Visit to the regional education authority, which is equipping its technical colleges by open tender. It wants about 100 robots a year: a mecanum-wheeled robot with one arm and gripper, a camera head and a load tray, for teaching labs. Students work beside it. This is a premium product. Function scores ahead of price, but the colleges must be able to look after it themselves.

What they need:

- It drives between benches 450 mm apart. The base is no longer than 700 mm.
- Stowed, it stands no higher than 1,300 mm, to fit their van. Two people lift it in, so 50 kg at most.
- The arm handles 1.5 kg anywhere in its reach and grips things up to 50 mm wide.
- With the gripper level, it reaches a point 1,200 mm high and 300 mm ahead of the base. It also picks up things from the floor 250 mm ahead.
- It must feel contact forces at the tool. The colleges' own tools have the ISO 9409-1-31.5-4-M5 pattern.
- The tray carries 100 N and takes their 300 × 200 mm crates. The arm fills the crate.
- It drives at 1 m/s with the arm stowed.
- It runs for 6 hours at an average of 200 W, on 48 V like their other equipment.
- The floors are indoor and dry, but one wheel may stand 5 mm higher than the others. All four must keep driving.
- The emergency stop is category 1 to IEC 60204-1. The robot must not tip when it stops, whatever the arm is doing.
- A college technician changes the battery or a wheel with hand tools.

On our side: we are a milling, turning and sheet-metal shop. At this volume there is money for one small mould and no more. Assembly is by hand at the bench.

---

**One arm for the floor and for 1,200 mm**

The two pick-up heights settle the layout, so I start there. I take an upper arm of 325 mm and a forearm of 345 mm, 670 mm together, with another 162 mm from the wrist axis to the fingertips. The column stands 189 mm behind the front of the wheels.

A fixed shoulder fails at one end or the other. At 510 mm high, a level gripper at 1,200 mm needs the wrist 690 mm above the shoulder, and the arm has 670. At 650 mm, with the shoulder swung 100° from upright, the elbow is 594 mm up. A hand pointing at the floor then needs the wrist 431 mm lower, and the forearm is 345 mm long. A longer arm would cure that, but the shoulder drive has no torque to spare for it.

So the shoulder rides on a lift of 140 mm, from 510 to 650. Raised, it reaches √(670² − 550²) + 162 − 189 = 356 mm ahead of the base at 1,200 mm. Lowered, it reaches the floor 316 mm ahead. The head rides on the same carriage. With the lift down, the head's highest corner is at 1,171 mm at the worst tilt.

The lift is an 8 × 2 ball screw under a flat servo motor with a brake. The carriage, arm, head and payload weigh an estimated 18 kg, or 180 N, against 600 N rated. Two size 12 rails travel with the masts through six blocks fixed in the side plates. The outer blocks are 98 mm apart, so the outstretched arm's 45 N m puts about 45 / 0.098 / 2 = 230 N on each end block.

**Joints**

The shoulder carries most. With estimated weights and centres it needs 9.81 × (1.5 × 0.81 + 3 × 0.66 + 2.3 × 0.42 + 4.2 × 0.11) = 45 N m. A size 25 strain wave set is rated at 47 and peaks at 110. The elbow needs about 19 N m and gets a size 20, rated at 28. The three wrist axes need at most about 3.3 N m and get size 14, rated at 5.4. Planetary gearheads would be cheaper, but 0.1° of play at the shoulder is 1.4 mm at the grip.

All six joints, waist included, are one cartridge pattern in three sizes: crossed roller bearing, strain wave set, frameless motor on a hollow shaft, brake, two encoder rings and drive board. Cases are turned from 6061, output flanges from 7075, and rotor shafts from 42CrMo4 with ground seats.

The tool-roll cartridge fills the hand, so the pitch drive sits 79.8 mm back and works through a toothed belt. The belt limits the peak there to 8 N m, which pulls 387 N on a pitch radius of 20.7 mm. Its teeth bear an estimated 397 N. That is too close for an estimate, so the belt is to be tested at 8 N m, or the peak cut to the rated 5.4 N m, which pulls 261 N. An idler on an eccentric sets the tension.

The gripper servo's 1 N m turns a pinion of 6.4 mm pitch radius between two racks: 1 / (2 × 0.0064) = 78 N a finger before friction. The opening is 0 to 60 mm. A six-axis force sensor sits between wrist and gripper and carries the standard tool pattern.

Power and data run from board to board through the hollow shafts, whose cable tubes have bores of 21, 14 and 8 mm. Each bus ends in two small plugs that pass the 8 mm bore one after the other. Between column and carriage the leads run in cable chains of 28 mm radius, eight times the 3.5 mm bus.

**Four wheels on an uneven floor**

A mecanum base steers by all four wheels, so one in the air spoils its course. With a rigid frame, a 5 mm step lifts a wheel. A freely pivoting rear axle follows the floor, but then the robot stands on three points and can lean over when the arm reaches aside. I pivot the axle by ±1°, which is 340 × sin 1° = 5.9 mm across the track, and hold it level with two preloaded plungers. Each presses with 255 N at 98 mm, so the axle stays put up to 25 N m and gives way beyond that.

Each wheel has fifteen rollers at 45° on a tread radius of 83 mm. Measured on the circle of the rollers' axes, a 53 mm tyre covers 37 mm and the pitch is 30.6 mm, so the next one lands before the last leaves. The motors turn the wheels at 135 rpm, which is 1.17 m/s. Slowing 64 kg at 1.5 m/s² takes 2 N m a wheel, against 7 rated.

If only two wheels carry the loaded robot, each bears about 310 N. The point of contact wanders along the skewed rollers, up to 16 mm outboard of the wheel's middle before the next roller takes over. There the load acts 55 mm outboard of the nearer of two 6805 bearings, which stand 13 mm apart, and loads that bearing with 310 × 68 / 13 = 1,620 N. Rated drive torque pushes sideways at the tread with 7 / 0.083 = 84 N, which adds 84 × 83 / 13 = 540 N. The sum of 2,160 N is under the static rating of a 6805, about 2,600 N; the motor's short peak of 18 N m would make it 3,010 N, so the wheel controllers cap it at the rated 7 N m, and the bearing is to be tested. The bearings sit on the hub and float in their block, so the wheel draws off with them. A roller's 5 mm axle spans 55 mm and sees 310 × 55 / 8 / 12.3 = 170 MPa if the core spreads the load evenly, and up to twice that if it doesn't. Soft stainless steel yields at about 200 MPa, so the axles must be ordered in a harder grade, and tested.

**Making a hundred a year**

One small mould rules out castings and moulded covers. The mould goes to the roller tyres, 6,000 a year, in TPU over a sawn PA6 core. The deck is milled from one 6061 plate, 34 mm deep with a 2 mm skin, left 6 mm thick under the column and round the battery hatch. It closes a tub of folded 2 mm 5052 sheet with 8 mm frame plates screwed in. A welded frame would need machining afterwards to true the wheel seats. The arm's links and the column's plates are milled or turned from 6061. Shaped covers are sintered PA12, and flat ones are laser-cut sheet.

The battery, 48 V and 25 Ah, lies low behind the column, where it balances the arm. The tray stands over its hatch.

I build the cartridges and wheels aside, then the rear axle, the frame and the tub with its electronics and carrying handles. The deck with the waist drive closes the base, and the front drives, wheels, battery and tray follow. The forearm is built out to the gripper and hung in the upper arm, with cables threaded before each cap is closed. The masts close on the shoulder, the carriage goes on the turntable, the side plates shut the column, and the head comes last.

**Against the brief**

- Width: met, 405 mm over the wheel discs for a gap of 450 mm. Base length: met, 611 mm of 700. Stowed height: met, 1,171 mm of 1,300.
- Mass: missed. My estimate is 52.5 kg against 50, the price of a milled metal body. The ends of the deck overhang the tub by 40 mm, but their thin edges are no grip for such a weight. Under each end sits a milled handle, screwed to both frame plates, with 30 mm behind it for the fingers. The pack, 6.3 kg, must be lifted in apart, if the authority accepts eight screws a trip. That leaves 46.2 kg to lift, and 3.8 kg for the scanners, the reserve battery and the lift's brake release and hand winding, which are still missing.
- 1.5 kg anywhere in reach: to be tested. The shoulder needs 45 of its rated 47 N m.
- High and low pick-up: met, 356 mm and 316 mm ahead, where 300 and 250 are asked. Grip: met, 60 mm for things 50 mm wide.
- Contact forces: the sensor takes 200 N and 8 N m. How finely it feels is to be tested.
- Tool pattern: met. The sensor is ordered with the pilot, the four threads and the dowel hole. Square to the gripper, that hole would cut into the seat of a screw that holds the sensor, so the pattern is turned by 7.5°, which leaves 1 mm between them. The controller allows for the turn.
- Tray: met. It has 341 × 291 mm for the crate, and 100 N stresses the 1.5 mm top to about 20 MPa; beside its welds, 5052 yields at about 65. On a flat top a crate would stay put by friction alone, which must be at least 0.15 if the supply fails on the move, so the rim stands 10 mm above the top all round.
- Filling the crate: met, though not squarely everywhere. The waist turns ±170°, which leaves a wedge straight behind the column, 48 mm to each side at the tray's middle, where the arm cannot point squarely. There the hand leans sideways instead, by arcsin(48 / 162) = 17°, and at the tray's rear edge, 422 mm behind the column's axis, by arcsin(422 × sin 10° / 162) = 27°.
- Speed: met, 1.17 m/s stowed against 1 m/s. With the arm partly out or the lift up I limit it to 0.5 m/s.
- Six hours: 48 × 25 = 1,200 Wh is exactly 200 W for 6 h. Met with a new pack only; nothing is left for ageing. At 80% health that takes 1,500 Wh, 1.6 kg more: does the authority want it?
- Uneven floor: met on paper with the arm stowed and at steady speed, missed with it stretched out. The travel of 5.9 mm is enough, but to yield by 5 mm the axle needs (255 + 30 × 1.4) × 0.098 = 29 N m, and so 29 / 0.17 = 170 N on the rear wheels. I estimate 220 N stowed and 120 N stretched out ahead, where one rear wheel lifts. Braking at 1.5 m/s² uses up the 50 N to spare if the centre of gravity is 0.27 m up, 52.5 × 1.5 × 0.27 / 0.431, and it is probably higher; softer plunger springs or a gentler ramp have to be worked out. Stretched out aside, the arm's 45 N m and the axle's 25 can add up at the front wheels to 70 / 0.17 = 410 N, more than they carry, and one of them lifts. So the controller draws the arm in before the base drives; how far has to be worked out before the release.
- Stop: the drives ramp down at 1.5 m/s², which takes 0.8 s from full speed, and a relay cuts power after 1 s. Category 1 is met by layout and to be proved.
- Tipping: to be tested. I estimate that it tips at 2.3 m/s² with the arm out and the lift up. The jolt when a swinging arm stops isn't in that figure, and must be added before the release. If the supply fails, the wheel brakes slip at 1.6 N m each, which is 4 × 1.6 / 0.083 / 52.5 = 1.5 m/s². At 2 m/s² that stop would be a quarter shorter, but sideways it could rock the axle to its stops.
- Service: met. Four screws free the tray and four the hatch lid, and the pack lifts out by its handles. A wheel comes off after six small screws and one M6.
- Students beside it: to be tested. The laser scanner on the deck is not a safety-rated one, and the arm's contact forces are not yet measured. Safety-rated scanners must trip the relay when anyone is in the moving base's path, whichever way it drives, and measured forces must set the arm's speed. The scanners must fit within the 700 mm of length and not take benches 22 mm away for people; both are to be worked out. The model below has no such scanners yet, and they hold up its release.
- Cost: not costed. The tender needs a price, so this stays open.

Two weak spots remain. The lift comes down only under power, and a flat pack must be charged before any brake can be released. That could keep someone pinned, so the release buttons need a reserve battery. How it is charged, and how it is cut off for service, has to be worked out. The model doesn't have it yet, and it holds up the release too. Neither button frees the lift, so the lift also needs a brake release and a way to wind its screw by hand, which aren't drawn yet either.

design.py (build123d, millimetres) builds the pieces and their assembly, and ends with product, the parts list, where each made piece names the folder of its shop programs. Its other words: bodies: what moves as one, the first standing still; joins: how the copies of a body hold; joints: a tree, each at 0 in the pose drawn; stops: copies that meet at the end of a range; couples: gears, screws, belts and cables; followers: pushed along until they touch; rolls: how it runs on the floor; springs: their two ends; cables: drawn only; order: each copy with the way it comes from, and how far; show: about six seconds of the product at work; along: threaded on before the wire is fixed; carries: the load of its use; yearly: how many are made in a year; spec: the ratings, loads, sizes and flows of such a product; drives: what moves each axis; tools: tool points with their payload. Part 1 of 6:

FILE: design.py
"""Single-arm mobile manipulator: mecanum base, turning column with lift, six-axis arm, gripper and pan-tilt head."""
import math
from collections import defaultdict
from functools import cache, partial
from typing import NamedTuple

from build123d import *


# Axes
COLUMN_Y = -118
SHOULDER_Z, UPPER_ARM, FOREARM, TILT_Z = 510, 325, 345, 1045
LIFT, OVERTRAVEL, HEAD_UP = 140, 2, 6.5
RATIO = 100  # strain wave sets

# Base
DECK_X, DECK_Y, DECK_Z, DECK_RIM, DECK_CORNER = 200, 304, 233, 34, 28
DECK_SKIN, DECK_PAD, RIB, RIB_X, RIB_Y = 2, 6, 3, 135, (-200, -20, 186, 262)
HATCH_PLAY, LID_LAP, LID_T, LINER_T = 3, 14, 1.5, 1  # battery hatch under the tray; liners of the wheel wells
SHEET_T, SHEET_CORNER = 2, 14
FLOOR_Z, TUB_T, TUB_X, NOSE_X, NOSE_Y = 43, 2, 188, 118, 264
WELL_Y, ARCH_Z, ARCH_R = (-128, 116), 126, 54
FRAME_T, WALL_T = 8, 6
FRAME_Z0, FRAME_Z1 = FLOOR_Z + TUB_T, DECK_Z - DECK_RIM - SHEET_T
LIDAR_Y, LIDAR_D, LIDAR_H, LIDAR_WINDOW = -255, 76, 30, (28, 7)
STOP_AT, START_AT, PORT_AT = (-162, -145), (-162, -102), (157, -141)
ARM_RELEASE_AT = (-162, -59)  # behind the column
SOCKETS_AT, AERIALS_AT = [(157, -97), (157, -53)], [(100, -74), (100, -37)]
TRAY_X, TRAY_Y0, TRAY_Y1, TRAY_Z0, TRAY_Z1, TRAY_R = 172, 10, 304, 259, 314, 14
TRAY_T, TRAY_RIM_T, TRAY_LIP, BEARER_W, BEARER_T = 1.5, 1.5, 10, 28, 5
RAIL_X, RAIL_W, RAIL_H, RAIL_Y0, RAIL_Y1, FEET_Y, FOOT = 159, 14, 9, 56, 280, (72, 212), (22, 32)
BATTERY, COMPUTER, CONTROLLER, CONVERTER = (200, 160, 120), (130, 130, 50), (56, 110, 32), (56, 78, 30)
CONTACTOR, FUSE, RELAY, RESISTOR, POWER_BOARD = (38, 60, 48), (26, 70, 28), (22.5, 96, 120), (28, 70, 24), (62, 104)
POWER_PLUGS = {"battery": (-20, 36), "contactor": (-20, 24), "converter": (-2, 36), "left wheels": (-2, 18), "right wheels": (-2, 9), "arm": (-2, 0), "column": (-2, -9),
               "resistor": (-2, -18), "relay": (-13, -47), "hold": (3, -47), "release": (25, -38), "coil": (17, -47)}
BATTERY_AT, COMPUTER_AT, CONVERTER_AT, POWER_BOARD_AT = (0, 92), (0, -112), (152, 58), (-152, 56)
CONTROLLERS_AT, CONTACTOR_AT, FUSE_AT, RELAY_AT, RESISTOR_AT = [(152, -56), (-152, -56)], (-88, -24), (88, -30), (-90, -134), (88, -140)
MAIN_SWITCH_AT, RELEASE_AT, FAN_Z = (64, 175), (-64, 175), 100  # in the rear wall
FAN, FAN_T, FAN_HOLES, COMPUTER_LEGS, AIR_SLOT, AIR_PITCH = 80, 15, 71.5, 10, 4, 9
CARRY_Z, CARRY_H, CARRY_T, CARRY_LEG = 144, 26, 10, 16  # the robot's carrying handles, under the ends of the deck
HANDLE_T, HANDLE_W, HANDLE_LIP, FOAM = 2, 90, 24, (16, 80, 3)  # the battery's handles, and the foam by which the lid holds it down
ROCK, PIVOT_Z, PIVOT_D, BEAM_W, BEAM_H, BEAM_WALL = 1, 130, 10, 44, 24, 4  # the rear axle rocks 1 degree each way, 6 across the track
BUSH, BUSH_FLANGE, PIVOT_PLATE_H, ROCKER_PAD = (12, 10), (18, 1), 40, (8, 30, 3)
PIVOT_END_D, PIVOT_PLAY, PIVOT_PRESS = 8, 0.02, 0.025  # the pivot pin's stepped ends, its journal's undersize, and the ends' grip in the plates' reamed holes
PLUNGER_X, SPRING_SEAT, SPRING_SEAT_Z, PLUNGER_WASHER, PLUNGER_SLEEVE = 98, (25, 50, 15), 181, (18, 6.4, 1.6), (11, 6.4, 29)
ROCKER_SPRING = {"wire": 2.8, "outer": 18, "active_coils": 6, "free_length": 40}  # 30 N/mm, 255 N as fitted: the axle stays level up to 25 N m

# Wheels
WHEEL_X, WHEEL_Y, WHEEL_R = 170, (-224, 207), 83
ROLLERS, ROLLER_D, ROLLER_END_D, ROLLER_L, ROLLER_PLAY = 15, 20, 15.2, 54, 0.5
ROLLER_R = WHEEL_R - ROLLER_D / 2
CORE_D, CORE_BORE, AXLE_D, AXLE_THREAD = 10, 5.2, 5, 8
PLATE_GAP, PLATE_T, TAB_W, TAB_END, TOOTH_BACK, TOOTH_SLOT = 53, 2, 8, 4, 3, 2.5
DISC_D, DISC_T, DISC_BEVEL, WHEEL_PCD, GUARD_RING_D, GUARD_RING_T = 120, 2.5, 1.5, 35, 161, 1.5
HUB_D, HUB_PILOT, HUB_TAIL, HUB_FLOOR, MOTOR_SHAFT, KEY, KEY_L = 46, 28, 25, -20, 14, 5, 20  # key to DIN 6885
HUB_WAIST, HUB_FLANGE_T = 29, 7.5
GEARHEAD_D, GEARHEAD_PILOT, GEARHEAD_PCD, BLOCK_D, BLOCK_T, BLOCK_NOSE = 62, 40, 52, 66, 9, (42, 7)
WHEEL_BEARING, END_WASHER, SHAFT_SHOULDER, SHAFT_SHORT = (25, 37, 7), (17, 6.4, 3), 20, 1  # 6805; DIN 6340; the shaft ends short of the washer
MOTOR_WAY, BLOCK_FLANGE, BLOCK_HOLES = 64, (70, 76, 6), (22, 31)  # a front gearmotor goes in and out through the frame side, on its block

# Column
OCTAGON, OCTAGON_FLAT, PEDESTAL_Z, TURNTABLE_Z0, TURNTABLE_Z1 = 82, 52, 295, 296, 310
WAIST_Z, WAIST_HUB_D, WAIST_HUB_FLOOR = 273, 116, 285
WELL_D, POST_D, POST_TOP, POST_FLANGE_D, POST_FLANGE_T = 72, 33, 332, 62, 4
SCREW_D, SCREW_LEAD, NUT_D, NUT_FLANGE_D, NUT_L, NUT_Z, GUARD_D, GUARD_Z = 8, 2, 14, 27, 16, 322, 11, (158, 321)  # ball screw 0802
SCREW_COVER, COVER_STRIP = (20, 30, 200), (20, 0.3)  # spiral spring cover: bore, outside, greatest length; its strip
NUT_FLOAT, NUT_SHOULDER, BUFFER_T = 0.25, (4, 4.1), 3  # the nut floats sideways on shoulder screws, so that it follows the screw
SIDE_X0, SIDE_X1, SIDE_Y, SIDE_FLAT, SIDE_EDGE_X, SIDE_Z, SIDE_WALL, SIDE_CORNER, SIDE_ROUND = 66, 84, 60, 42, 77, 872, 3, 5, 2
ARCH_COVER_R, ARCH_COVER_Z, ARCH_COVER_T = 41, 454, 2
YOKE_X, YOKE_Y, YOKE_Z0, YOKE_Z1, YOKE_FLOOR, YOKE_SADDLE = 55, 58, 365, 445, 6, 1.5
LIFT_MOTOR_Z, LIFT_JOURNAL, LIFT_PILOT = 419, 6, 22
MAST_X, MAST_WEB_X, MAST_EDGE_X, MAST_Y, MAST_FLANGE, EAR_X = 63, 68, 73, 51, 8, 65
GUIDE_Y, GUIDE_Z, GUIDE_L, GUIDE_W, GUIDE_RAIL_Z = -25, (739, 788, 837), 45.4, 27, (570, 915)  # size 12 profile rail, long blocks
DATUM_H, LEDGE_X, LEDGE_Y, LEDGE_Z, LEDGE_H = 1.5, 70, (-10, 0), 657, 12  # the rails' datum edge; the mast's ledge, which runs between two buffers
CHAIN, CHAIN_ROOM, CHAIN_R, CHAIN_L, CHAIN_Y = (10.7, 8), (7, 5), 28, 210, 35.5  # the lift's cable chains, and their standing leg against the side plate's rear wall
ANCHOR_L, ANCHOR_FACE, ANCHOR_T, ANCHOR_REACH, ANCHOR_Z = 20, 4.5, 3.5, 13.5, (476, 443)  # the chains' end brackets: fixed and moving
COUPLING, COUPLING_Z, SERVICE_WINDOW = (6, 16, 24), 400, (28, 327, 468)  # the plugs behind the arched covers
LEAD_GROOVE, LEADS_Y, CLIP, HEAD_CLIPS_Z, TOP_WAY_X = 8, 21, (3.8, 14, 8), (580, 700, 820), -73  # the leads' ways up the masts
BUS_SOCKETS = (7, 2.5), (5.5, 3.2)  # a bus ends in two plugs, power and signal, which pass a bore of 8 one after the other
COUPLING_X, CHAIN_X = SIDE_X1 - SIDE_WALL - COUPLING[0] / 2, (MAST_WEB_X + SIDE_X1 - SIDE_WALL) / 2
BUFFER_Z = LEDGE_Z - OVERTRAVEL - BUFFER_T, LEDGE_Z + LEDGE_H + LIFT + OVERTRAVEL
LOOP_Z, KNEE_Z = (CHAIN_L - math.pi * CHAIN_R + sum(ANCHOR_Z) + ANCHOR_L) / 2, SHOULDER_Z - LEADS_Y / math.tan(math.radians(30))
TOP_Z0, TOP_Z1, TRIM_Z, TOP_X, TOP_Y, TOP_CORNER = 917, 931, 940, 84, 56, 6

# Arm
BULKHEAD, FLANGE_H, PILOT_H, SEAL_T, CLAMP_T = 5, 5.5, 1.5, 2, 3
END_TURNS, REAR_T, ENCODER_H, BOARD_T = 4, 5, 6, 1.6
NIP, CENTRING = 0.1, 0.02  # by which the crossed roller rings stand proud, so that the screws clamp them; play of the flexspline on its spigot
BOARD_NOTCH = 11, 6
DRIVE_PLUGS = {54: {"motor": (0, 15.5), "brake": (-12, 17.5), "in": (-11.7, -1), "out": (11.7, -1)},
               72: {"motor": (0, 24), "brake": (-12.5, 26), "in": (-19, 0), "out": (19, 0)}}  # by the board's diameter
FIT, GAP, LEAD_IN = 0.04, 0.5, 0.5
TIGHT, JOURNAL, SHAFT_FLAT = 0.01, 0.006, 0.4  # bearing seats K7, journals k5; flats that drive wave generator and brake
PILOT_PLAY, WAVE_PRESS = 0.01, 0.025  # of the motor case's two pilots; the wave generator's grip, H7 on a ground r5 seat: it runs within 0.01 of the circular spline's centre
DIAMOND_PRESS, DIAMOND_PLAY, DIAMOND_LAND = 0.02, 0.03, 0.25  # a diamond pin: its ground shank's grip in an H7 hole, its head's undersize, and its two lands as a share of its diameter
WAVE_GAP, PULLER_PCD, TUBE_TOP = 0.7, 50, FLANGE_H + PILOT_H - GAP
WAVE_H = WAVE_GAP + 0.2  # a wave washer's working height: the bearings' end play and their rings' undersize widen its gap
CAP_FLANGE, CAP_WALL, CAP_PILOT, CAP_STEP, SEAM = 4, 2.5, 2, 2, 0.5
SHOULDER_D, SHOULDER_BORE, SHOULDER_X = 110, 98, YOKE_X - GAP
STEM_X, CHEEK_X, STEM_COVER_T, SCOOP_D, SCOOP_ANGLE, SCOOP_LIP = 45.5, 51, 3, 84, 17, 2
STEM = [(10, 30), (40, 95, 120), (40, 198, 100), (-22, 278), (-19, 283), (6, 279), (58, 254, 30), (80, 200, 60), (80, 120, 200), (50, 0)]
ELBOW_D, ELBOW_X, ELBOW_BLEND, STUB_L, SPIGOT_L = 88, STEM_X - GAP, 5.5, 72, 22
TUBE_D, TUBE_BORE, TUBE_END, TIE_PCD = 78, 72, 188, 65
COLLAR_L, COLLAR_SADDLE, CONE_D, CONE_END_D = 14, 24, 70, 52
HAND_D, HAND_X, HAND_FRONT, HAND_REAR, HAND_PAD_D, TRUNNION_D, HAND_SWING = 66, 32, 39, 30, 54, 30, 48
WRIST_X, BELT_SPAN, WRIST_R, WRIST_MOTOR_R, WRIST_WAIST_R = HAND_X + GAP, 79.8, 31, 38, 80
WRIST_COVER_H, COVER_WALL, COVER_INSET = 13, 1.2, 0.3
PULLEY_TEETH, BELT_PITCH, CORD_LINE, BELT_W, BELT_T, BELT_L = 26, 5, 0.57, 9, 1.5, 320  # HTD 5M: 12 of the 17 teeth in mesh bear 397 N, the peak of 8 N m is 387
PULLEY_D = round(PULLEY_TEETH * BELT_PITCH / math.pi - 2 * CORD_LINE, 2)
PULLEY_W, PULLEY_WEB, PULLEY_FLANGE = 10.8, 3.5, (44.5, 0.7)
GROOVE_W, GROOVE_DEPTH, TOOTH_TIP_R = 3.2, 2.15, 0.5  # HTD 5M grooves; the round tips clear the roots of the belt's teeth
IDLER_BEARING, IDLER_SHIM, ECCENTRIC = (12, 32, 10), (18, 12.1, 0.5), 0.75  # a 6201 on the belt's back: its eccentric sets the path from 318.7 to 321.4, away from the cover
IDLER_AT = BELT_SPAN / 2 - ECCENTRIC, -4.9  # at mid travel

# Gripper and wrist camera
SENSOR_D, SENSOR_L, TOOL_PCD, TOOL_PILOT = 64, 20, 31.5, 20  # ISO 9409-1-31.5-4-M5
TOOL_DOWEL, TOOL_TURN = (5, 6), 7.5  # the pattern is turned so that its dowel hole and threads clear the screws that hold the sensor
GRIPPER_D, GRIPPER_L, GRIPPER_FLAT, GRIPPER_STEP, ADAPTER_D, ADAPTER_T = 62, 36, 28, 24, 54, 5
SERVO_D, SERVO_Z, SLIDE_Z, SLIDE_Y, STRIP_Y, STRIP_T = 36, (10, 24), 28, 13.5, 9, 2
STRIP_L, SLIDE_PLAY = 72, 0.2  # the strip stays under the fingers when they are fully open
MODULE, PINION_TEETH, PINION_HEX, SERVO_HOLE = 0.8, 16, 5, 7
FINGER_X, FINGER_T, FINGER_W, FINGER_BASE, FINGER_BASE_Z, FINGER_TIP, FINGER_STROKE, FINGER_BLEND = 14, 4, 21, 17, 52, 103, 30, 2
PAD_T, PAD_L = 1, 36
CAMERA, CAMERA_Y, BRACKET_T = (100, 26, 23), 46, 4
USB_PLUG, USB_SHELL, USB_Z = (12, 6.5, 10), (8.3, 2.5, 6), 9  # USB-C

# Neck and head
PAN_D, PAN_FOOT_D, PAN_FOOT_Z, PAN_Z, ACTUATOR_L, DOME_TOP = 84, 94, 943, 990, 40, (24, 20.5)
FORK_D, FORK_BORE, FORK_X, FORK_LIP, PLUG_SEAT, CAP_T, CAP_FACE_D = 86, 78, 51, -26, 6, 8, 72
DRUM_D, DRUM_X, DRUM_BORE, DRUM_TOP_Y, PAN_BORE = 76, 42, 64, 28, 68
NECK_WAY, NECK_WAY_D, WINDOW = (-11, 19), 10, (-25, -12)  # the window's front edge and rear height clear the way over the whole tilt
HEAD_X, HEAD_Y0, HEAD_Y1, HEAD_Z0, HEAD_SPLIT, HEAD_Z1 = 108, -60, 37, 46, 58, 111
HEAD_WAY_D, HEAD_WAY_X = 12, -14  # the camera cable's way
HEAD_TOP_R, HEAD_LOW_R, HEAD_REAR_R, HEAD_WALL, HEAD_FLOOR, FACE_T = 20, 8, 7, 2.5, 3, 2
EYE, EYE_Z = (139, 27, 26), 86


class Size(NamedTuple):
    """One size of joint cartridge. Its z axis points to the output, from the face that seats on the link's bulkhead."""
    n: int
    case: float
    bearing: tuple  # crossed roller: bore, outside, width
    flange: float
    front: tuple  # each circle of screws: thread, diameter
    output: tuple
    boss: tuple
    through: tuple
    spline: tuple  # circular spline: outside, width; cup: outside, length, boss thickness
    motor: tuple  # outside, stack, rotor outside, rotor bore
    rotor_bearing: tuple
    tube: float
    brake: tuple  # outside, height, holding torque
    board: tuple  # outside, hole, screw circle
    torque: tuple  # at the output, rated and peak; of the motor
    washer: tuple  # wave washer: strip thickness, waves, free height, preload at its working height
    dowel: float  # three spring pins from flexspline to flange

    @property
    def pilot(self):
        return self.tube + 4

    @property
    def cup_z(self):
        return -self.bearing[2] - CLAMP_T

    @property
    def motor_z(self):
        return self.cup_z - self.spline[3]

    @property
    def stack_z(self):
        return self.motor_z - 7 - END_TURNS

    @property
    def rear_z(self):
        return self.stack_z - self.motor[1] - END_TURNS - 2

    @property
    def brake_z(self):
        return self.rear_z - REAR_T - self.brake[1]

    @property
    def board_z(self):
        return self.brake_z - ENCODER_H


# Cartridges
S14 = Size(14, 58, (35, 46, 5), 40, (3, 52), (3, 24), (3, 17), (3, 44), (50, 4.5, 35.6, 11, 2.5), (38, 8, 24, 17), (15, 21, 4), 10, (36, 10, 0.1), (54, 12, 44), (5.4, 15, 0.1), (0.3, 3, 1.5, 20), 2)
S20 = Size(20, 76, (50, 61, 5), 55, (3, 69), (4, 40), (3, 24), (3, 62), (70, 6, 50.8, 14, 3), (50, 14, 34, 26), (20, 27, 4), 16, (50, 12, 0.35), (72, 25, 62), (28, 57, 0.42), (0.5, 3, 1.6, 45), 3)
S25 = Size(25, 92, (60, 76, 8), 67, (4, 84), (5, 48), (4, 32), (4, 75), (85, 7, 63.5, 17, 3.5), (60, 18, 42, 33), (30, 37, 4), 23, (54, 14, 0.6), (72, 25, 62), (47, 110, 0.85), (0.6, 4, 1.5, 80), 4)

# Metric screws by thread: pitch, clearance hole; heads as diameter, height and key. All are set with medium threadlocker.
PITCH = {2.5: 0.45, 3: 0.5, 4: 0.7, 5: 0.8, 6: 1}
CLEAR = {2.5: 2.9, 3: 3.4, 4: 4.5, 5: 5.5, 6: 6.6}
CAP, SUNK, BUTTON, PIN = "ISO4762", "ISO10642", "ISO7380", "ISO2338"
HEADS = {CAP: {2.5: (4.5, 2.5, 2), 3: (5.5, 3, 2.5), 4: (7, 4, 3), 5: (8.5, 5, 4), 6: (10, 6, 5)},
         SUNK: {3: (6.72, 1.86, 2), 4: (8.96, 2.48, 2.5), 5: (11.2, 3.1, 3)},
         BUTTON: {3: (5.7, 1.65, 2), 4: (7.6, 2.2, 2.5), 5: (9.5, 2.75, 3), 6: (10.5, 3.3, 4)}}
SPRING_PINS = {2: (0.4, 0.45, 0.24, 2.82), 3: (0.6, 0.6, 0.36, 6.32), 4: (0.8, 0.75, 0.48, 11.24)}  # ISO 8752 by diameter: wall, taper, slot as fitted, kN in double shear
X, Y, Z = Vector(1, 0, 0), Vector(0, 1, 0), Vector(0, 0, 1)


# Sketches and features

def disc(d, u=0, v=0):
    return Face(Wire.make_circle(d / 2, Plane((u, v, 0))))


def outline(*corners):
    """A face through corners (u, v) or (u, v, radius)."""
    points, runs = [Vector(*c[:2]) for c in corners], []
    for k, (c, p) in enumerate(zip(corners, points)):
        a, b = (points[k - 1] - p).normalized(), (points[(k + 1) % len(points)] - p).normalized()
        r, half = c[2] if len(c) > 2 else 0, math.radians(a.get_angle(b)) / 2
        runs.append([p + a * (r / math.tan(half)), p + (a + b).normalized() * (r / math.sin(half) - r), p + b * (r / math.tan(half))] if r else [p])
    edges = []
    for run, following in zip(runs, runs[1:] + runs[:1]):
        if len(run) > 1:
            edges.append(Edge.make_three_point_arc(*run))
        if (following[0] - run[-1]).length > 1e-6:
            edges.append(Edge.make_line(run[-1], following[0]))
    return Face(Wire(edges))


def rect(u0, u1, v0, v1, r=0):
    return outline((u0, v0, r), (u1, v0, r), (u1, v1, r), (u0, v1, r))


def centred(w, h, r=0, u=0, v=0):
    return rect(u - w / 2, u + w / 2, v - h / 2, v + h / 2, r)


def bevelled(u, v, corner):
    """A rectangle of half sides u and v with its corners cut off."""
    half = [(u, corner - v), (u, v - corner), (u - corner, v), (corner - u, v)]
    return outline(*half, *[(-a, -b) for a, b in half])


def slot(a, b, w):
    way = Vector(*b) - Vector(*a)
    return rect(-w / 2, way.length + w / 2, -w / 2, w / 2, w / 2).rotate(Axis.Z, math.degrees(math.atan2(way.Y, way.X))).translate(Vector(*a))


def hexagon(flats):
    return outline(*ring(flats / math.cos(math.pi / 6), 6))


def ring(d, count, start=0):
    return [(d / 2 * math.cos(a), d / 2 * math.sin(a)) for a in (math.radians(start + 360 * k / count) for k in range(count))]


def grid(u, v, at=(0, 0)):
    return [(at[0] + a * u, at[1] + b * v) for a in (-1, 1) for b in (-1, 1)]


def pad(axis, a, b, *faces, mode=Mode.ADD):
    """Extrudes sketches from a to b along an axis; they are drawn in the two other coordinates, in the order x, y, z."""
    plane = Plane.YZ.offset(a) if axis == X else Plane.XZ.offset(-a) if axis == Y else Plane.XY.offset(a)
    extrude([face.moved(plane.location) for face in faces], b - a, dir=axis, mode=mode)


def pocket(axis, a, b, *faces):
    pad(axis, a, b, *faces, mode=Mode.SUBTRACT)


def turned(*corners, at=Location(), mode=Mode.ADD):
    """Revolves a section of corners (diameter, z), or (diameter, z, chamfer), about the z axis of at."""
    points, section = [Vector(c[0] / 2, c[1]) for c in corners], []
    for k, (c, p) in enumerate(zip(corners, points)):
        section += [p + (q - p).normalized() * c[2] for q in (points[k - 1], points[(k + 1) % len(points)])] if len(c) > 2 else [p]
    face = outline(*[(p.X, p.Y) for p in section]).moved(at * Plane.XZ.location)
    revolve(face, Axis(at), mode=mode)


def bore(axis, mouth, floor, d, u=0, v=0):
    """A bore with a lead-in at its mouth."""
    drilled([facing(spot(axis, mouth, u, v), axis * math.copysign(1, floor - mouth))], (0, 0), (d + 2 * LEAD_IN, 0), (d, LEAD_IN), (d, abs(floor - mouth)), (0, abs(floor - mouth)))


def spigot(axis, foot, end, d):
    """A round boss with a lead-in at its end."""
    turned((0, 0), (d, 0), (d, abs(end - foot), LEAD_IN), (0, abs(end - foot)), at=facing(axis * foot, axis * math.copysign(1, end - foot)))


def spot(axis, level, u, v):
    return (level, u, v) if axis.X else (u, level, v) if axis.Y else (u, v, level)


def sleeve(outside, bore, z0, z1):
    turned((bore, z0), (outside, z0), (outside, z1), (bore, z1))


def facing(point, way, across=None):
    """A place whose z axis points along way."""
    return Plane(Vector(*point), x_dir=across or (Y if abs(way.X) > 0.9 else X), z_dir=way).location


class Screws(NamedTuple):
    """A set of screws: each seat is where a head bears, and grip is the thickness that they pass through."""
    kind: str
    d: float
    length: float
    grip: float
    seats: list

    def at(self, *places):
        return self._replace(seats=[place * seat for place in places for seat in self.seats])


def screws(kind, d, length, grip, way, level, points):
    """Screws whose heads face along way, at that level; the points are in the two other coordinates."""
    return Screws(kind, d, length, grip, [facing(spot(way, level, *p), way) for p in points])


def pins(d, length, way, level, points):
    """Dowel pins whose outer ends face along way, at that level."""
    return screws(PIN, d, length, 0, way, level, points)


def locators(d, length, way, face, proud, points):
    """Pins that stand so far out of that face and locate a piece on it: a diamond pin, and a round dowel unless there is a pilot."""
    return screws(PIN, d, length, proud, way, face + proud, points)


def drilled(seats, *section):
    tool = Solid.revolve(outline(*[(d / 2, z) for d, z in section]).moved(Plane.XZ.location), 360, Axis.Z)
    add([tool.moved(seat) for seat in seats], mode=Mode.SUBTRACT)


def clearance(s, counterbore=0, head=True):
    """The holes that these screws pass through, countersunk or counterbored for their heads."""
    hole, top = CLEAR[s.d], HEADS[s.kind][s.d][0]
    if head and s.kind == SUNK:
        top = math.ceil(top * 10) / 10
        mouth = [(hole, (hole - top) / 2), (top + 2 * counterbore, counterbore), (0, counterbore)]
    elif counterbore:
        top = math.ceil(top * 2 + 0.6) / 2
        mouth = [(hole, 0), (top, 0), (top, counterbore), (0, counterbore)]
    else:
        mouth = [(hole, 0), (0, 0)]
    drilled(s.seats, (0, -s.grip), (hole, -s.grip), *mouth)


def tapped(s, through=0, above=0):
    """The threads that these screws go into: through a wall that thick, or blind with room for the tap."""
    p, top = PITCH[s.d], above - s.grip
    if through:
        drilled(s.seats, (0, top), (s.d, top), (s.d, -s.grip - through), (0, -s.grip - through))
    else:
        end = -s.length - 1.6 * p
        drilled(s.seats, (0, top), (s.d, top), (s.d, end), (s.d - p, end), (s.d - p, end - 1.6 * p), (0, end - 1.6 * p))


def reamed(s, over=1, under=1):
    """The holes for these dowel pins, which go on past both their ends."""
    drilled(s.seats, (0, over), (s.d, over), (s.d, -s.length - under), (0, -s.length - under))


def inserts(s, depth):
    """A bought unit's own threads for these screws."""
    drilled(s.seats, (0, -s.grip), (s.d, -s.grip), (s.d, -s.grip - depth), (0, -s.grip - depth))


def threads(s, depth):
    return [{"male": False, "d": s.d, "pitch": PITCH[s.d], "from": point(seat, z=-s.grip), "to": point(seat, z=-s.grip - depth)} for seat in s.seats]


def point(place, x=0, y=0, z=0):
    return [round(v, 4) for v in (place * Pos(x, y, z)).position]


def heading(place, way=Z):
    return [round(v, 6) for v in (place * Pos(way)).position - place.position]


def bus_sockets(u, v, turn=0):
    """A bought unit's two sockets for one bus lead: power at (u, v), and signal beside it."""
    (power, signal), step = BUS_SOCKETS, sum(h for _, h in BUS_SOCKETS) / 2 + 1
    return [face.moved(Pos(u, v) * Rot(0, 0, turn)) for face in (centred(*power, 0.5), centred(*signal, 0.5, 0, step))]


def bulkhead(s, at):
    """The wall that a cartridge or actuator is screwed to: a bore for its flange, the seal's seat and six countersinks."""
    seat = s.bearing[1] - 2
    drilled([at], (0, 0), (seat, 0), (seat, SEAL_T + GAP), (s.flange + 1, SEAL_T + GAP), (s.flange + 1, BULKHEAD), (0, BULKHEAD))
    clearance(front_screws(s).at(at))


# Screws of a cartridge

def front_screws(s):
    return screws(SUNK, s.front[0], 12, BULKHEAD, Z, BULKHEAD, ring(s.front[1], 6, 30))


def output_screws(s, kind, length, grip):
    return screws(kind, s.output[0], length, grip, Z, FLANGE_H + grip, ring(s.output[1], 6, 30))


def boss_screws(s):
    """Class 12.9, on dry faces: M3 to 2 N m, M4 to 4.5 N m."""
    return screws(CAP, s.boss[0], 8 if s.boss[0] == 3 else 12, s.spline[4], -Z, s.cup_z - s.spline[4], ring(s.boss[1], 6))


def through_screws(s):
    grip = s.motor_z + s.spline[1] - s.rear_z + REAR_T
    return screws(CAP, s.through[0], 5 * math.ceil((grip + 1.5 * s.through[0]) / 5 - 0.1), grip, -Z, s.rear_z - REAR_T, ring(s.through[1], 6))


def boss_pins(s):
    """Spring pins, which take up the scatter of the flexspline's holes without play; their slots lie along the circle, in the line of the load."""
    return pins(s.dowel, 2 * s.dowel + 4, -Z, s.cup_z - s.spline[4], ring(s.boss[1], 1)).at(*[Rot(0, 0, 30 + 120 * k) for k in range(3)])


def link_pin(s):
    """Clocks a link on the flange's pilot."""
    return locators(s.dowel + 1, 8, Z, FLANGE_H, 3, ring(s.output[1], 1)).at(Rot(0, 0, 60))


def brake_screws(s):
    grip = 4 * (s.brake[1] // 4)
    return screws(CAP, 2.5, grip + 4, grip, -Z, s.rear_z - REAR_T - grip, ring(s.brake[0] - 6, 2))


def standoff_studs(s):
    return screws(CAP, 3, 4.5, 0, -Z, s.rear_z - REAR_T, ring(s.board[2], 3, 90))


def board_screws(s):
    return screws(BUTTON, 3, 6, BOARD_T, -Z, s.board_z - BOARD_T, ring(s.board[2], 3, 90))


def cap_screws(bore):
    return screws(CAP, 2.5, 8, 1.4, Z, 1.4 - CAP_FLANGE, ring(bore + 5.5, 4))


def cap_place(x):
    return facing((-x, 0, 0), -X)


# Where the cartridges and actuators sit, each in the frame of the piece that holds it
WAIST_DRIVE = Pos(0, 0, WAIST_Z)
SHOULDER_DRIVE = facing((SHOULDER_X - BULKHEAD, 0, 0), X)
CABLE_SLOT_END = (44, 220)
ELBOW_DRIVE = facing((ELBOW_X - BULKHEAD, 0, 0), X) * Rot(0, 0, -66)
ROLL_DRIVE = Pos(0, 0, TUBE_END - BULKHEAD)
PITCH_DRIVE = facing((WRIST_X, BELT_SPAN, 0), X) * Rot(0, 0, 60)
TOOL_DRIVE = facing((0, BULKHEAD - HAND_FRONT, 0), -Y)
TOOL_ROLL_DRIVE = TOOL_DRIVE * Rot(0, 0, -60)
PAN_DRIVE = Pos(0, 0, PAN_Z - BULKHEAD)
TILT_DRIVE = facing((DRUM_X - BULKHEAD, 0, 0), X)

# Screws of the base
FRAME_X = NOSE_X - FRAME_T / 2
WALL_Y = (WELL_Y[0] + WALL_T / 2, WELL_Y[1] - WALL_T / 2)
FLOOR_SCREWS = screws(BUTTON, 4, 10, TUB_T, -Z, FLOOR_Z, [(s * FRAME_X, y) for s in (1, -1) for y in (-170, -60, 60, 250)])
NOSE_SCREWS = screws(BUTTON, 4, 8, TUB_T, -Y, -NOSE_Y, [(s * FRAME_X, FLOOR_Z + 12) for s in (1, -1)]).at(Location(), Rot(0, 0, 180))
CARRY_SCREWS = screws(CAP, 4, 16, 6 + TUB_T, -Y, -NOSE_Y - 6, [(s * FRAME_X, CARRY_Z + v) for s in (1, -1) for v in (-6.5, 6.5)]).at(Location(), Rot(0, 0, 180))
PANEL_SCREWS = screws(BUTTON, 3, 8, TUB_T, X, TUB_X, [(y, FRAME_Z1 - 24) for y in WALL_Y])
WALL_SCREWS = screws(BUTTON, 3, 16, FRAME_T, -X, NOSE_X - FRAME_T, [(y, z) for y in WALL_Y for z in (FRAME_Z0 + 40, FRAME_Z1 - 40)])
SHEET_SCREWS = screws(BUTTON, 4, 10, SHEET_T, Z, FRAME_Z1 + SHEET_T, [(s * FRAME_X, y) for s in (1, -1) for y in (RIB_Y[0] - 10, RIB_Y[0] + 10, -3, RIB_Y[2] + 10, RIB_Y[3] - 10)])
DECK_SCREWS = screws(BUTTON, 5, 12, SHEET_T, -Z, FRAME_Z1, [(RIB_X, y) for y in (RIB_Y[0], *RIB_Y[2:])])
PEDESTAL_SCREWS = screws(CAP, 6, 16, DECK_PAD, -Z, DECK_Z - DECK_PAD, grid(58, 58))
LIDAR_SCREWS = screws(BUTTON, 3, 6, DECK_SKIN, -Z, -DECK_SKIN, grid(22, 22))
PORT_SCREWS = screws(BUTTON, 3, 5, DECK_SKIN, -Z, -DECK_SKIN, [(-15, 0), (15, 0)])
RAIL_SCREWS = screws(BUTTON, 4, 10, DECK_SKIN, -Z, DECK_Z - DECK_SKIN, [(0, 96), (0, 160), (0, 274)])
FOOT_SCREWS = screws(CAP, 4, 16, 11, -Z, TRAY_Z0 - 11, [(0, y + v) for y in FEET_Y for v in (-8, 8)])
TRAY_SCREWS = screws(SUNK, 3, 12, (FOOT[0] - RAIL_W) / 2, X, FOOT[0] / 2, [(y, DECK_Z + RAIL_H / 2) for y in FEET_Y])  # they free the tray
HATCH = BATTERY[0] + 2 * HATCH_PLAY, BATTERY[1] + 2 * HATCH_PLAY
LID = HATCH[0] + 2 * LID_LAP, HATCH[1] + 12
LID_SCREWS = screws(BUTTON, 4, 8, LID_T, Z, DECK_Z, grid((HATCH[0] + LID_LAP) / 2, 32, BATTERY_AT))
POWER_STUDS = screws(BUTTON, 3, 6, TUB_T, -Z, -TUB_T, grid(POWER_BOARD[0] / 2 - 5, POWER_BOARD[1] / 2 - 5))
POWER_SCREWS = screws(BUTTON, 3, 6, BOARD_T, Z, 12 + BOARD_T, grid(POWER_BOARD[0] / 2 - 5, POWER_BOARD[1] / 2 - 5))
GEARHEAD_SCREWS = screws(CAP, 5, 25, BLOCK_T + FRAME_T, Z, NOSE_X + BLOCK_T - WHEEL_X, ring(GEARHEAD_PCD, 4, 45))
BLOCK_SCREWS = screws(CAP, 5, 12, BLOCK_FLANGE[2] - 1, Z, NOSE_X + BLOCK_FLANGE[2] - 1 - WHEEL_X, grid(*BLOCK_HOLES[::-1]))
END_SCREW = screws(CAP, 6, 16, END_WASHER[2] + SHAFT_SHORT, Z, HUB_FLOOR + END_WASHER[2], [(0, 0)])
AXLE_L = ROLLER_L + 2 * ROLLER_PLAY
AXLE_SCREWS = screws(BUTTON, 3, 8, PLATE_T, Z, AXLE_L / 2 + PLATE_T, [(0, 0)]).at(Location(), Rot(180, 0, 0))
PIVOT = Pos(0, WHEEL_Y[1], PIVOT_Z)
PIVOT_PLATE_Y = BEAM_W / 2 + BUSH_FLANGE[1] + 0.1 + WALL_T / 2
HANGER_SCREWS = screws(CAP, 5, 20, FRAME_T, X, NOSE_X, grid(15, 6)).at(PIVOT)
HANGER_PINS = locators(4, 16, X, NOSE_X - FRAME_T, FRAME_T, [(-6, 0), (6, 0)]).at(PIVOT)
PIVOT_PLATE_SCREWS = screws(BUTTON, 3, 16, FRAME_T, X, NOSE_X, grid(PIVOT_PLATE_Y, 12)).at(PIVOT)
SEAT_SCREWS = screws(BUTTON, 5, 20, FRAME_T, X, NOSE_X, [(WHEEL_Y[1] + s * 19, SPRING_SEAT_Z + 7) for s in (1, -1)])
PLUNGER_SCREW = screws(CAP, 6, 55, 0, -Z, PIVOT_Z + BEAM_H / 2 + HEADS[CAP][6][1], [(PLUNGER_X, WHEEL_Y[1])])  # its head stands on the beam
PIVOT_SHOULDER = PIVOT_PLATE_Y - WALL_T / 2
PIVOT_PIN = pins(PIVOT_END_D, 2 * (PIVOT_SHOULDER + WALL_T), Y, PIVOT_SHOULDER + WALL_T, [(0, 0)]).at(PIVOT)
BATTERY_SCREWS = screws(CAP, 4, 8, HANDLE_T, -Z, -HANDLE_T, grid(BATTERY[0] / 2 - 12, HANDLE_W / 2 - 10))  # their heads stand in holes of the floor
FAN_SCREWS = screws(BUTTON, 4, 10, TUB_T, Z, 0, grid(FAN_HOLES / 2, FAN_HOLES / 2))
PLATE_Z = PLATE_GAP / 2 + PLATE_T
DISC_Z = PLATE_Z + GUARD_RING_T
OUTER_SCREWS, INNER_SCREWS = (screws(kind, 3, 12, DISC_Z + DISC_T - PLATE_GAP / 2, Z * s, s * (DISC_Z + DISC_T), ring(WHEEL_PCD, 6)) for kind, s in ((SUNK, 1), (BUTTON, -1)))
WHEELS = {f"{end} {side}": (facing((s * WHEEL_X, y, WHEEL_R), X * s, Z * s * e), s * e)  # place and hand: the top rollers form an X
          for end, e, y in zip(("front", "rear"), (1, -1), WHEEL_Y) for side, s in (("left", 1), ("right", -1))}
TRAY_SIDES = [Pos(s * RAIL_X, 0, 0) for s in (1, -1)]
MAIN_SWITCH, RELEASE, FAN_PLACE = (facing((x, NOSE_Y, z), Y) for x, z in (MAIN_SWITCH_AT, RELEASE_AT, (0, FAN_Z)))


def unit_screws(size):
    """Screws from under the floor into a bought box: four, or two into a narrow one."""
    u, v = size[0] / 2 - 12, size[1] / 2 - 10
    return screws(BUTTON, 4, 8, TUB_T, -Z, -TUB_T, grid(u, v) if size[0] > 100 else [(0, -v), (0, v)])


def on_floor(at):
    return Pos(*at, FRAME_Z0)


def on_deck(at):
    return Pos(*at, DECK_Z)


def both(s):
    """These screws, and their mirror image on the other side of the robot."""
    flip = lambda v: Vector(-v[0], v[1], v[2])
    return s._replace(seats=s.seats + [facing(flip(point(seat)), flip(heading(seat))) for seat in s.seats])


def sided(s, side):
    return s._replace(seats=[seat for seat in both(s).seats if seat.position.X * side > 0])


BATTERY_PLACE = on_floor(BATTERY_AT) * Pos(0, 0, HANDLE_T)
UNITS = [("Computer", COMPUTER, COMPUTER_AT), ("Converter", CONVERTER, CONVERTER_AT), ("Contactor", CONTACTOR, CONTACTOR_AT), ("Safety relay", RELAY, RELAY_AT),
         ("Brake resistor", RESISTOR, RESISTOR_AT), ("Main fuse", FUSE, FUSE_AT), *[("Wheel controller", CONTROLLER, at) for at in CONTROLLERS_AT]]

# Screws of the column
WAIST_SCREWS = output_screws(S25, CAP, 20, WAIST_HUB_FLOOR + POST_FLANGE_T - WAIST_Z - FLANGE_H).at(WAIST_DRIVE)
TURNTABLE_SCREWS = screws(BUTTON, 6, 25, TURNTABLE_Z1 - TURNTABLE_Z0 - 1, Z, TURNTABLE_Z1, grid(35, 35))
LIFT_SET_SCREW = facing((LIFT_JOURNAL / 2 - SHAFT_FLAT + 6, 0, LIFT_MOTOR_Z + 5), X)
NUT_SCREWS = screws(CAP, 3, 10, NUT_SHOULDER[1], Z, NUT_Z + NUT_SHOULDER[1], ring(21, 4, 45))
SIDE_SCREWS = screws(SUNK, 5, 30, SIDE_X1 - SIDE_X0, X, SIDE_X1, [(y, TURNTABLE_Z0 + 7) for y in (-33, -17, 17, 33)])
SIDE_PINS = locators(6, 20, X, SIDE_X0, 10, [(y, TURNTABLE_Z0 + 7) for y in (-48, 48)])
ARCH_SCREWS = screws(BUTTON, 3, 5, ARCH_COVER_T, X, SIDE_X1 + ARCH_COVER_T, [(-35, ARCH_COVER_Z), (35, ARCH_COVER_Z)])
ANCHOR_SCREWS = screws(BUTTON, 3, 8, ANCHOR_T, -X, ANCHOR_FACE - ANCHOR_T, [(-ANCHOR_REACH, z) for z in (-6, 6)])
ANCHORS = Pos(CHAIN_X, CHAIN_Y, ANCHOR_Z[0]), Pos(CHAIN_X, CHAIN_Y - 2 * CHAIN_R, ANCHOR_Z[1]) * Rot(0, 0, 180)
GUIDE_SCREWS = screws(SUNK, 3, 6, SIDE_WALL, X, SIDE_X1, [p for z in GUIDE_Z for p in grid(10, 10, (GUIDE_Y, z))])
GUIDE_RAIL_HOLES = screws(CAP, 3, 8, 3.5, X, MAST_WEB_X + 3.5, [(GUIDE_Y, TOP_Z0 - 16 - 25 * k) for k in range(14)])
GUIDE_RAIL_SCREWS = GUIDE_RAIL_HOLES._replace(seats=GUIDE_RAIL_HOLES.seats[::2])
YOKE_SCREWS = screws(SUNK, 5, 20, EAR_X - YOKE_X, X, EAR_X, [(-50, YOKE_Z0 + 8), (50, YOKE_Z0 + 8), (-50, YOKE_Z1 - 8), (50, YOKE_Z1 - 24)])
YOKE_PINS = locators(4, 16, X, YOKE_X, 8, [(y, YOKE_Z0 + 4) for y in (-42, 42)])
LIFT_MOTOR_SCREWS = screws(SUNK, 4, 12, YOKE_FLOOR, -Z, YOKE_Z0, grid(24, 24))
SHOULDER_SCREWS = output_screws(S25, SUNK, 25, MAST_WEB_X - YOKE_X).at(Pos(0, 0, SHOULDER_Z) * SHOULDER_DRIVE)
TOP_SCREWS = screws(SUNK, 4, 25, TOP_Z1 - TOP_Z0, Z, TOP_Z1, grid(MAST_WEB_X, MAST_Y - MAST_FLANGE / 2))
TRIM_SCREWS = screws(SUNK, 3, 16, TRIM_Z - TOP_Z1, Z, TRIM_Z, [(56, 42), (-56, -42)])

PAN_FOOT_SCREWS = screws(SUNK, 4, 25, TOP_Z1 - TOP_Z0, -Z, TOP_Z0, ring(76, 4, 45))

# Screws of the arm
CHEEK_SCREWS = screws(SUNK, 4, 16, CHEEK_X - STEM_X, X, CHEEK_X, [(50, 48), (68, 112), (70, 172), (54, 240), (20, 246)])
CHEEK_PINS = locators(4, 12, X, STEM_X, CHEEK_X - STEM_X - GAP, [(60, 112), (42, 252)])
STEM_COVER_SCREWS = screws(SUNK, 3, 8, STEM_COVER_T, X, CHEEK_X + STEM_COVER_T, [(48, 78), (60, 190), (0, UPPER_ARM + 30)])
ELBOW_SCREWS = output_screws(S20, SUNK, 12, CHEEK_X - STEM_X).at(Pos(0, 0, UPPER_ARM) * ELBOW_DRIVE)
TIE_SCREWS = screws(CAP, 4, 100, TUBE_END - 4.2 - STUB_L - SPIGOT_L, Z, TUBE_END - 4.2, ring(TIE_PCD, 3))
FOREARM_FRAME = facing((0, 0, 0), -Y)
COLLAR_SCREWS = output_screws(S14, CAP, 50, FOREARM - BELT_SPAN - 33 - TUBE_END - GAP).at(ROLL_DRIVE)
WRIST_SCREWS = screws(SUNK, 3, 12, BULKHEAD, X, WRIST_X + BULKHEAD, [(50, 21), (50, -21), *[(BELT_SPAN + u, v) for u, v in ring(67, 6) if 0 < u < 30]])
WRIST_PINS = locators(3, 16, X, WRIST_X, 10, [(BELT_SPAN, v) for v in (-33.5, 33.5)])  # their ends locate the covers too
COVER_SCREWS = screws(CAP, 2.5, 12, 8, X, WRIST_X + BULKHEAD + 8, [*ring(2 * WRIST_R - 8, 3)[1:], *[(BELT_SPAN + u, v) for u, v in ring(2 * WRIST_MOTOR_R - 8, 6, 30) if u > 1]])
PULLEY_SCREWS = output_screws(S14, CAP, 10, PULLEY_WEB)
IDLER_SCREW = screws(SUNK, 5, 16, IDLER_BEARING[2] + 1.5, X, WRIST_X + BULKHEAD + IDLER_BEARING[2] + 1.5, [(BELT_SPAN / 2, IDLER_AT[1])])
PULLER_HOLES = screws(CAP, 4, 0, 0, Z, 0, ring(PULLER_PCD, 2))  # for drawing the plug
TRUNNION = facing((WRIST_X, 0, 0), X)
SENSOR_SCREWS = screws(CAP, 3, 16, 10, Z, FLANGE_H + 10, [p for p in ring(S14.output[1], 6, 30) if abs(p[0]) > 1])
ADAPTER_SCREWS = screws(SUNK, 5, 12, ADAPTER_T, Z, ADAPTER_T, ring(TOOL_PCD, 4, TOOL_TURN))
GRIPPER_SCREWS = screws(CAP, 3, 30, 25.5, Z, ADAPTER_T + 25.5, grid(14, 19))
SERVO_SCREWS = screws(SUNK, 3, 8, SLIDE_Z - SERVO_Z[1], Z, SLIDE_Z, ring(26, 4, 45))
STRIP_SCREWS = screws(SUNK, 3, 8, STRIP_T, Z, GRIPPER_L + STRIP_T, [(-23, 0), (23, 0)])
FINGER_SCREWS = screws(CAP, 2.5, 20, 13, Z, GRIPPER_L - 0.05 + 13, [(FINGER_X + u, 11) for u in (7.5, 13.5)])
BRACKET_SCREWS = screws(SUNK, 3, 10, CAMERA_Y - CAMERA[1] / 2 - GRIPPER_FLAT, Y, CAMERA_Y - CAMERA[1] / 2, [(-7, 20), (7, 20)])
CAMERA_SCREWS = screws(BUTTON, 3, 8, BRACKET_T, -Z, GAP, [(-22.5, CAMERA_Y), (22.5, CAMERA_Y)])

# Screws of neck and head
DOME_SCREWS = output_screws(S14, CAP, 12, 6).at(Pos(0, 0, -TILT_Z) * PAN_DRIVE)
NECK_PINS = locators(3, 12, Z, FLANGE_H, 7, ring(S14.output[1], 2, 60))
PLUG_SCREWS = screws(SUNK, 3, 10, (FORK_D - FORK_BORE - CAP_STEP) / 2 - 0.2, Z, FORK_D / 2 - 0.2, [(4 - FORK_X, 0)]).at(Location(), Rot(-90, 0, 0))
FORK_SCREWS = screws(SUNK, 3, 10, (FORK_D - FORK_BORE) / 2, Z, -FORK_BORE / 2, [(x, 0) for x in (-29, -20, 20, 29)])
TILT_SCREWS = output_screws(S14, SUNK, 16, FORK_X - DRUM_X - GAP).at(TILT_DRIVE)
NECK_CAPS = [facing((s * FORK_X, 0, 0), X * s) for s in (1, -1)]
NECK_CAP_SCREWS = screws(CAP, 2.5, 8, 4, Z, 4, ring(CAP_FACE_D - 2, 4, 45))
HEAD_SCREWS = screws(BUTTON, 4, 10, HEAD_FLOOR, Z, HEAD_Z0 + HEAD_FLOOR, grid(32, 18))
SHELL_SCREWS = screws(SUNK, 3, 20, HEAD_SPLIT - HEAD_Z0, -Z, HEAD_Z0, grid(94, 34, (0, -13)))
EYE_BACK, ANGLE, ANGLE_T, ANGLE_X = HEAD_Y0 + EYE[2], (25, 45), 3, 66
ANGLE_SCREWS = screws(BUTTON, 3, 6, ANGLE_T, Z, HEAD_Z0 + HEAD_FLOOR + ANGLE_T, [(s * 58, EYE_BACK + 12) for s in (1, -1)])
EYE_SCREWS = screws(BUTTON, 4, 8, ANGLE_T, Y, EYE_BACK + ANGLE_T, [(-47.5, EYE_Z), (47.5, EYE_Z)])


# Joint cartridges

@cache
def make_gear_case(s):
    outside, width = s.bearing[1] - TIGHT, s.bearing[2]
    end, seat, room = s.motor_z - 3, s.motor_z + s.spline[1], s.flange - 1
    with BuildPart() as p:
        turned((outside, -NIP, 0.3), (s.case - FIT, -NIP, 0.5), (s.case - FIT, end, 0.5), (s.spline[0], end, 0.4), (s.spline[0], seat), (room, seat),
               (room, -width - GAP), (s.flange + 2, -width - GAP), (s.flange + 2, -width), (outside, -width))
        tapped(front_screws(s))
        tapped(through_screws(s))
    return p.part


@cache
def make_output_flange(s):
    """Goes through the bearing from behind: its own collar takes the inner ring, and its spigot centres the flexspline."""
    journal, width, face, nose, spigot_d = s.bearing[0] + JOURNAL, s.bearing[2], FLANGE_H - NIP, FLANGE_H + PILOT_H, s.tube + 2 - CENTRING
    with BuildPart() as p:
        turned((s.tube, nose, 0.3), (s.pilot - FIT, nose, 0.3), (s.pilot - FIT, face), (journal, face, 0.4), (journal, -width), (s.flange - 2, -width), (s.flange - 2, s.cup_z, 0.3),
               (spigot_d, s.cup_z), (spigot_d, s.cup_z - 2, 0.3), (s.tube, s.cup_z - 2))
        tapped(output_screws(s, CAP, 0, 0), FLANGE_H - s.cup_z)
        tapped(boss_screws(s))
        reamed(boss_pins(s), 0)
        reamed(link_pin(s))
    return p.part


@cache
def make_clamp_ring(s):
    """The link's screws press it on the bearing's inner ring; the lip seal runs on it."""
    with BuildPart() as p:
        turned((s.bearing[0] + FIT, 0, 0.3), (s.flange, 0), (s.flange, FLANGE_H, 0.5), (s.bearing[0] + FIT, FLANGE_H))
    return p.part


@cache
def make_motor_case(s):
    outside, stator, seat, z = s.spline[0] - PILOT_PLAY, s.motor[0], s.rotor_bearing[1] + TIGHT, s.motor_z  # the floating seat, H7
    floor, lip = z - 2 + WAVE_GAP, seat - 3
    with BuildPart() as p:
        turned((s.spline[2] + 1.4, z), (outside, z, 0.3), (outside, s.rear_z), (stator, s.rear_z, 0.3), (stator, s.stack_z), (stator - 2, s.stack_z),
               (stator - 2, z - 6), (seat, z - 6, 0.3), (seat, floor), (lip, floor), (lip, z - GAP), (s.spline[2] + 1.4, z - GAP))
        clearance(through_screws(s))
    return p.part


def flatted(d, play=0):
    """A round seat of this diameter with its driving flat."""
    return (disc(d + play) - rect(d / 2 - SHAFT_FLAT + play / 2, d, -d, d)).face()


@cache
def make_rotor_shaft(s):
    d, rotor, z, end, nose, rear = s.rotor_bearing[0], s.motor[3] - FIT, s.motor_z, s.brake_z - 2, s.motor_z + s.spline[1] - SEAL_T, s.rear_z - REAR_T + 4
    with BuildPart() as p:
        turned((s.tube + 1, nose), (d - 1 + WAVE_PRESS, nose, 0.3), (d - 1 + WAVE_PRESS, z - 2), (d + JOURNAL, z - 2), (d + JOURNAL, z - 6), (d + 1.6, z - 6), (d + 1.6, z - 7),
               (s.motor[3] + 2, z - 7), (s.motor[3] + 2, s.stack_z), (rotor, s.stack_z), (rotor, s.rear_z + 2), (d + 1.6, s.rear_z + 2), (d + 1.6, rear),
               (d + JOURNAL, rear), (d + JOURNAL, end, 0.3), (s.tube + 1, end))
        for seat, z0, z1 in ((d - 1, z - 2, nose), (d, end, s.brake_z + 6)):
            pocket(Z, z0, z1, rect(seat / 2 - SHAFT_FLAT, d, -d, d))
    return p.part


@cache
def make_rear_plate(s):
    """Holds the rotor's fixed bearing between its own lip and the brake."""
    z, back, seat, outside = s.rear_z, s.rear_z - REAR_T, s.rotor_bearing[1] - TIGHT, s.spline[0] - FIT
    with BuildPart() as p:
        turned((seat - 2, z + 1), (s.motor[0] - PILOT_PLAY, z + 1, 0.3), (s.motor[0] - PILOT_PLAY, z), (outside, z), (outside, back, 0.3), (seat, back, 0.3), (seat, back + 4), (seat - 2, back + 4))
        clearance(through_screws(s))
        tapped(brake_screws(s), REAR_T + 1)
        tapped(standoff_studs(s), REAR_T + 1)
        pocket(Z, back, z + 1, disc(4.2, 0, 4 - s.motor[0] / 2))  # motor leads
    return p.part


@cache
def make_wave_washer(s):
    """Preloads the rotor's bearings by more than the gear's rated thrust; it is drawn at its working height, with straight flanks."""
    r, (t, waves, *_) = s.rotor_bearing[1] / 2 - 0.15, s.washer
    rise, half = WAVE_H - t, math.pi / waves / 2
    reach = r * math.sin(half)
    with BuildPart() as flank:
        pad(X, 0, r, outline((-reach, 0), (-0.7 * reach, 0), (0.7 * reach, rise), (reach, rise), (reach, rise + t), (0.7 * reach, rise + t), (-0.7 * reach, t), (-reach, t)))
        pad(Z, 0, rise + t, outline((0, 0), (r, -r * math.tan(half)), (r, r * math.tan(half))), mode=Mode.INTERSECT)
        mirror(about=Plane.XZ.rotated((0, 0, math.degrees(half))))
    with BuildPart() as p:
        with PolarLocations(0, waves):
            add(flank.part)
        turned((2 * r - 2.5, -1), (2 * r - 0.01, -1), (2 * r - 0.01, 2), (2 * r - 2.5, 2), mode=Mode.INTERSECT)
    return p.part


@cache
def make_cable_tube(s):
    with BuildPart() as p:
        sleeve(s.tube - FIT, s.tube - 2, s.board_z, TUBE_TOP)
    return p.part


@cache
def make_drive_board(size):
    with BuildPart() as p:
        sleeve(size[0], size[1], 0, BOARD_T)
        pocket(Z, 0, BOARD_T, *[disc(3.2, *at) for at in ring(size[2], 3, 270)], centred(BOARD_NOTCH[0], 2 * BOARD_NOTCH[1], 2, 0, size[0] / 2))
    return p.part


@cache
def make_crossed_roller(s, outer):
    bore, outside, width = s.bearing
    with BuildPart() as p:
        sleeve(*((outside, s.flange + 0.4) if outer else (s.flange, bore)), -width, 0)
    return p.part


@cache
def make_seal(seat, shaft):
    outside, lip = seat + 0.2, shaft - 0.4  # 0.2 over its seat, 0.4 under its shaft
    with BuildPart() as p:
        turned((outside, 0), (outside, SEAL_T), (lip, SEAL_T), (lip, SEAL_T - GAP), (outside - 2, SEAL_T - 2 * GAP), (outside - 2, 0))
    return p.part


@cache
def make_circular_spline(s):
    with BuildPart() as p:
        sleeve(s.spline[0], s.spline[2] + 0.2, s.motor_z, s.motor_z + s.spline[1])
        clearance(through_screws(s))
    return p.part


@cache
def make_flexspline(s):
    cup, boss, z = s.spline[2], s.boss[1] + 2 * s.boss[0] + 1, s.cup_z
    with BuildPart() as p:
        turned((s.tube + 2, z), (boss, z), (boss, z - 1), (cup, z - 1), (cup, s.motor_z + 0.2), (cup - 1, s.motor_z + 0.2), (cup - 1, z - 1.5), (boss, z - 1.5), (boss, z - s.spline[4]), (s.tube + 2, z - s.spline[4]))
        clearance(boss_screws(s))
        reamed(boss_pins(s))
    return p.part


@cache
def make_wave_generator(s):
    """Its hub is pressed on until it stops on the front bearing, and it holds the seal that runs on the cable tube."""
    d, z, top = s.rotor_bearing[0], s.motor_z, s.motor_z + s.spline[1]
    with BuildPart() as p:
        pad(Z, z, top, disc(s.spline[2] - 1.2))
        pad(Z, z - 2, z, disc(d + 1.6))
        pocket(Z, z - 2, top, flatted(d - 1))
        pocket(Z, top - SEAL_T, top, disc(d))
    return p.part
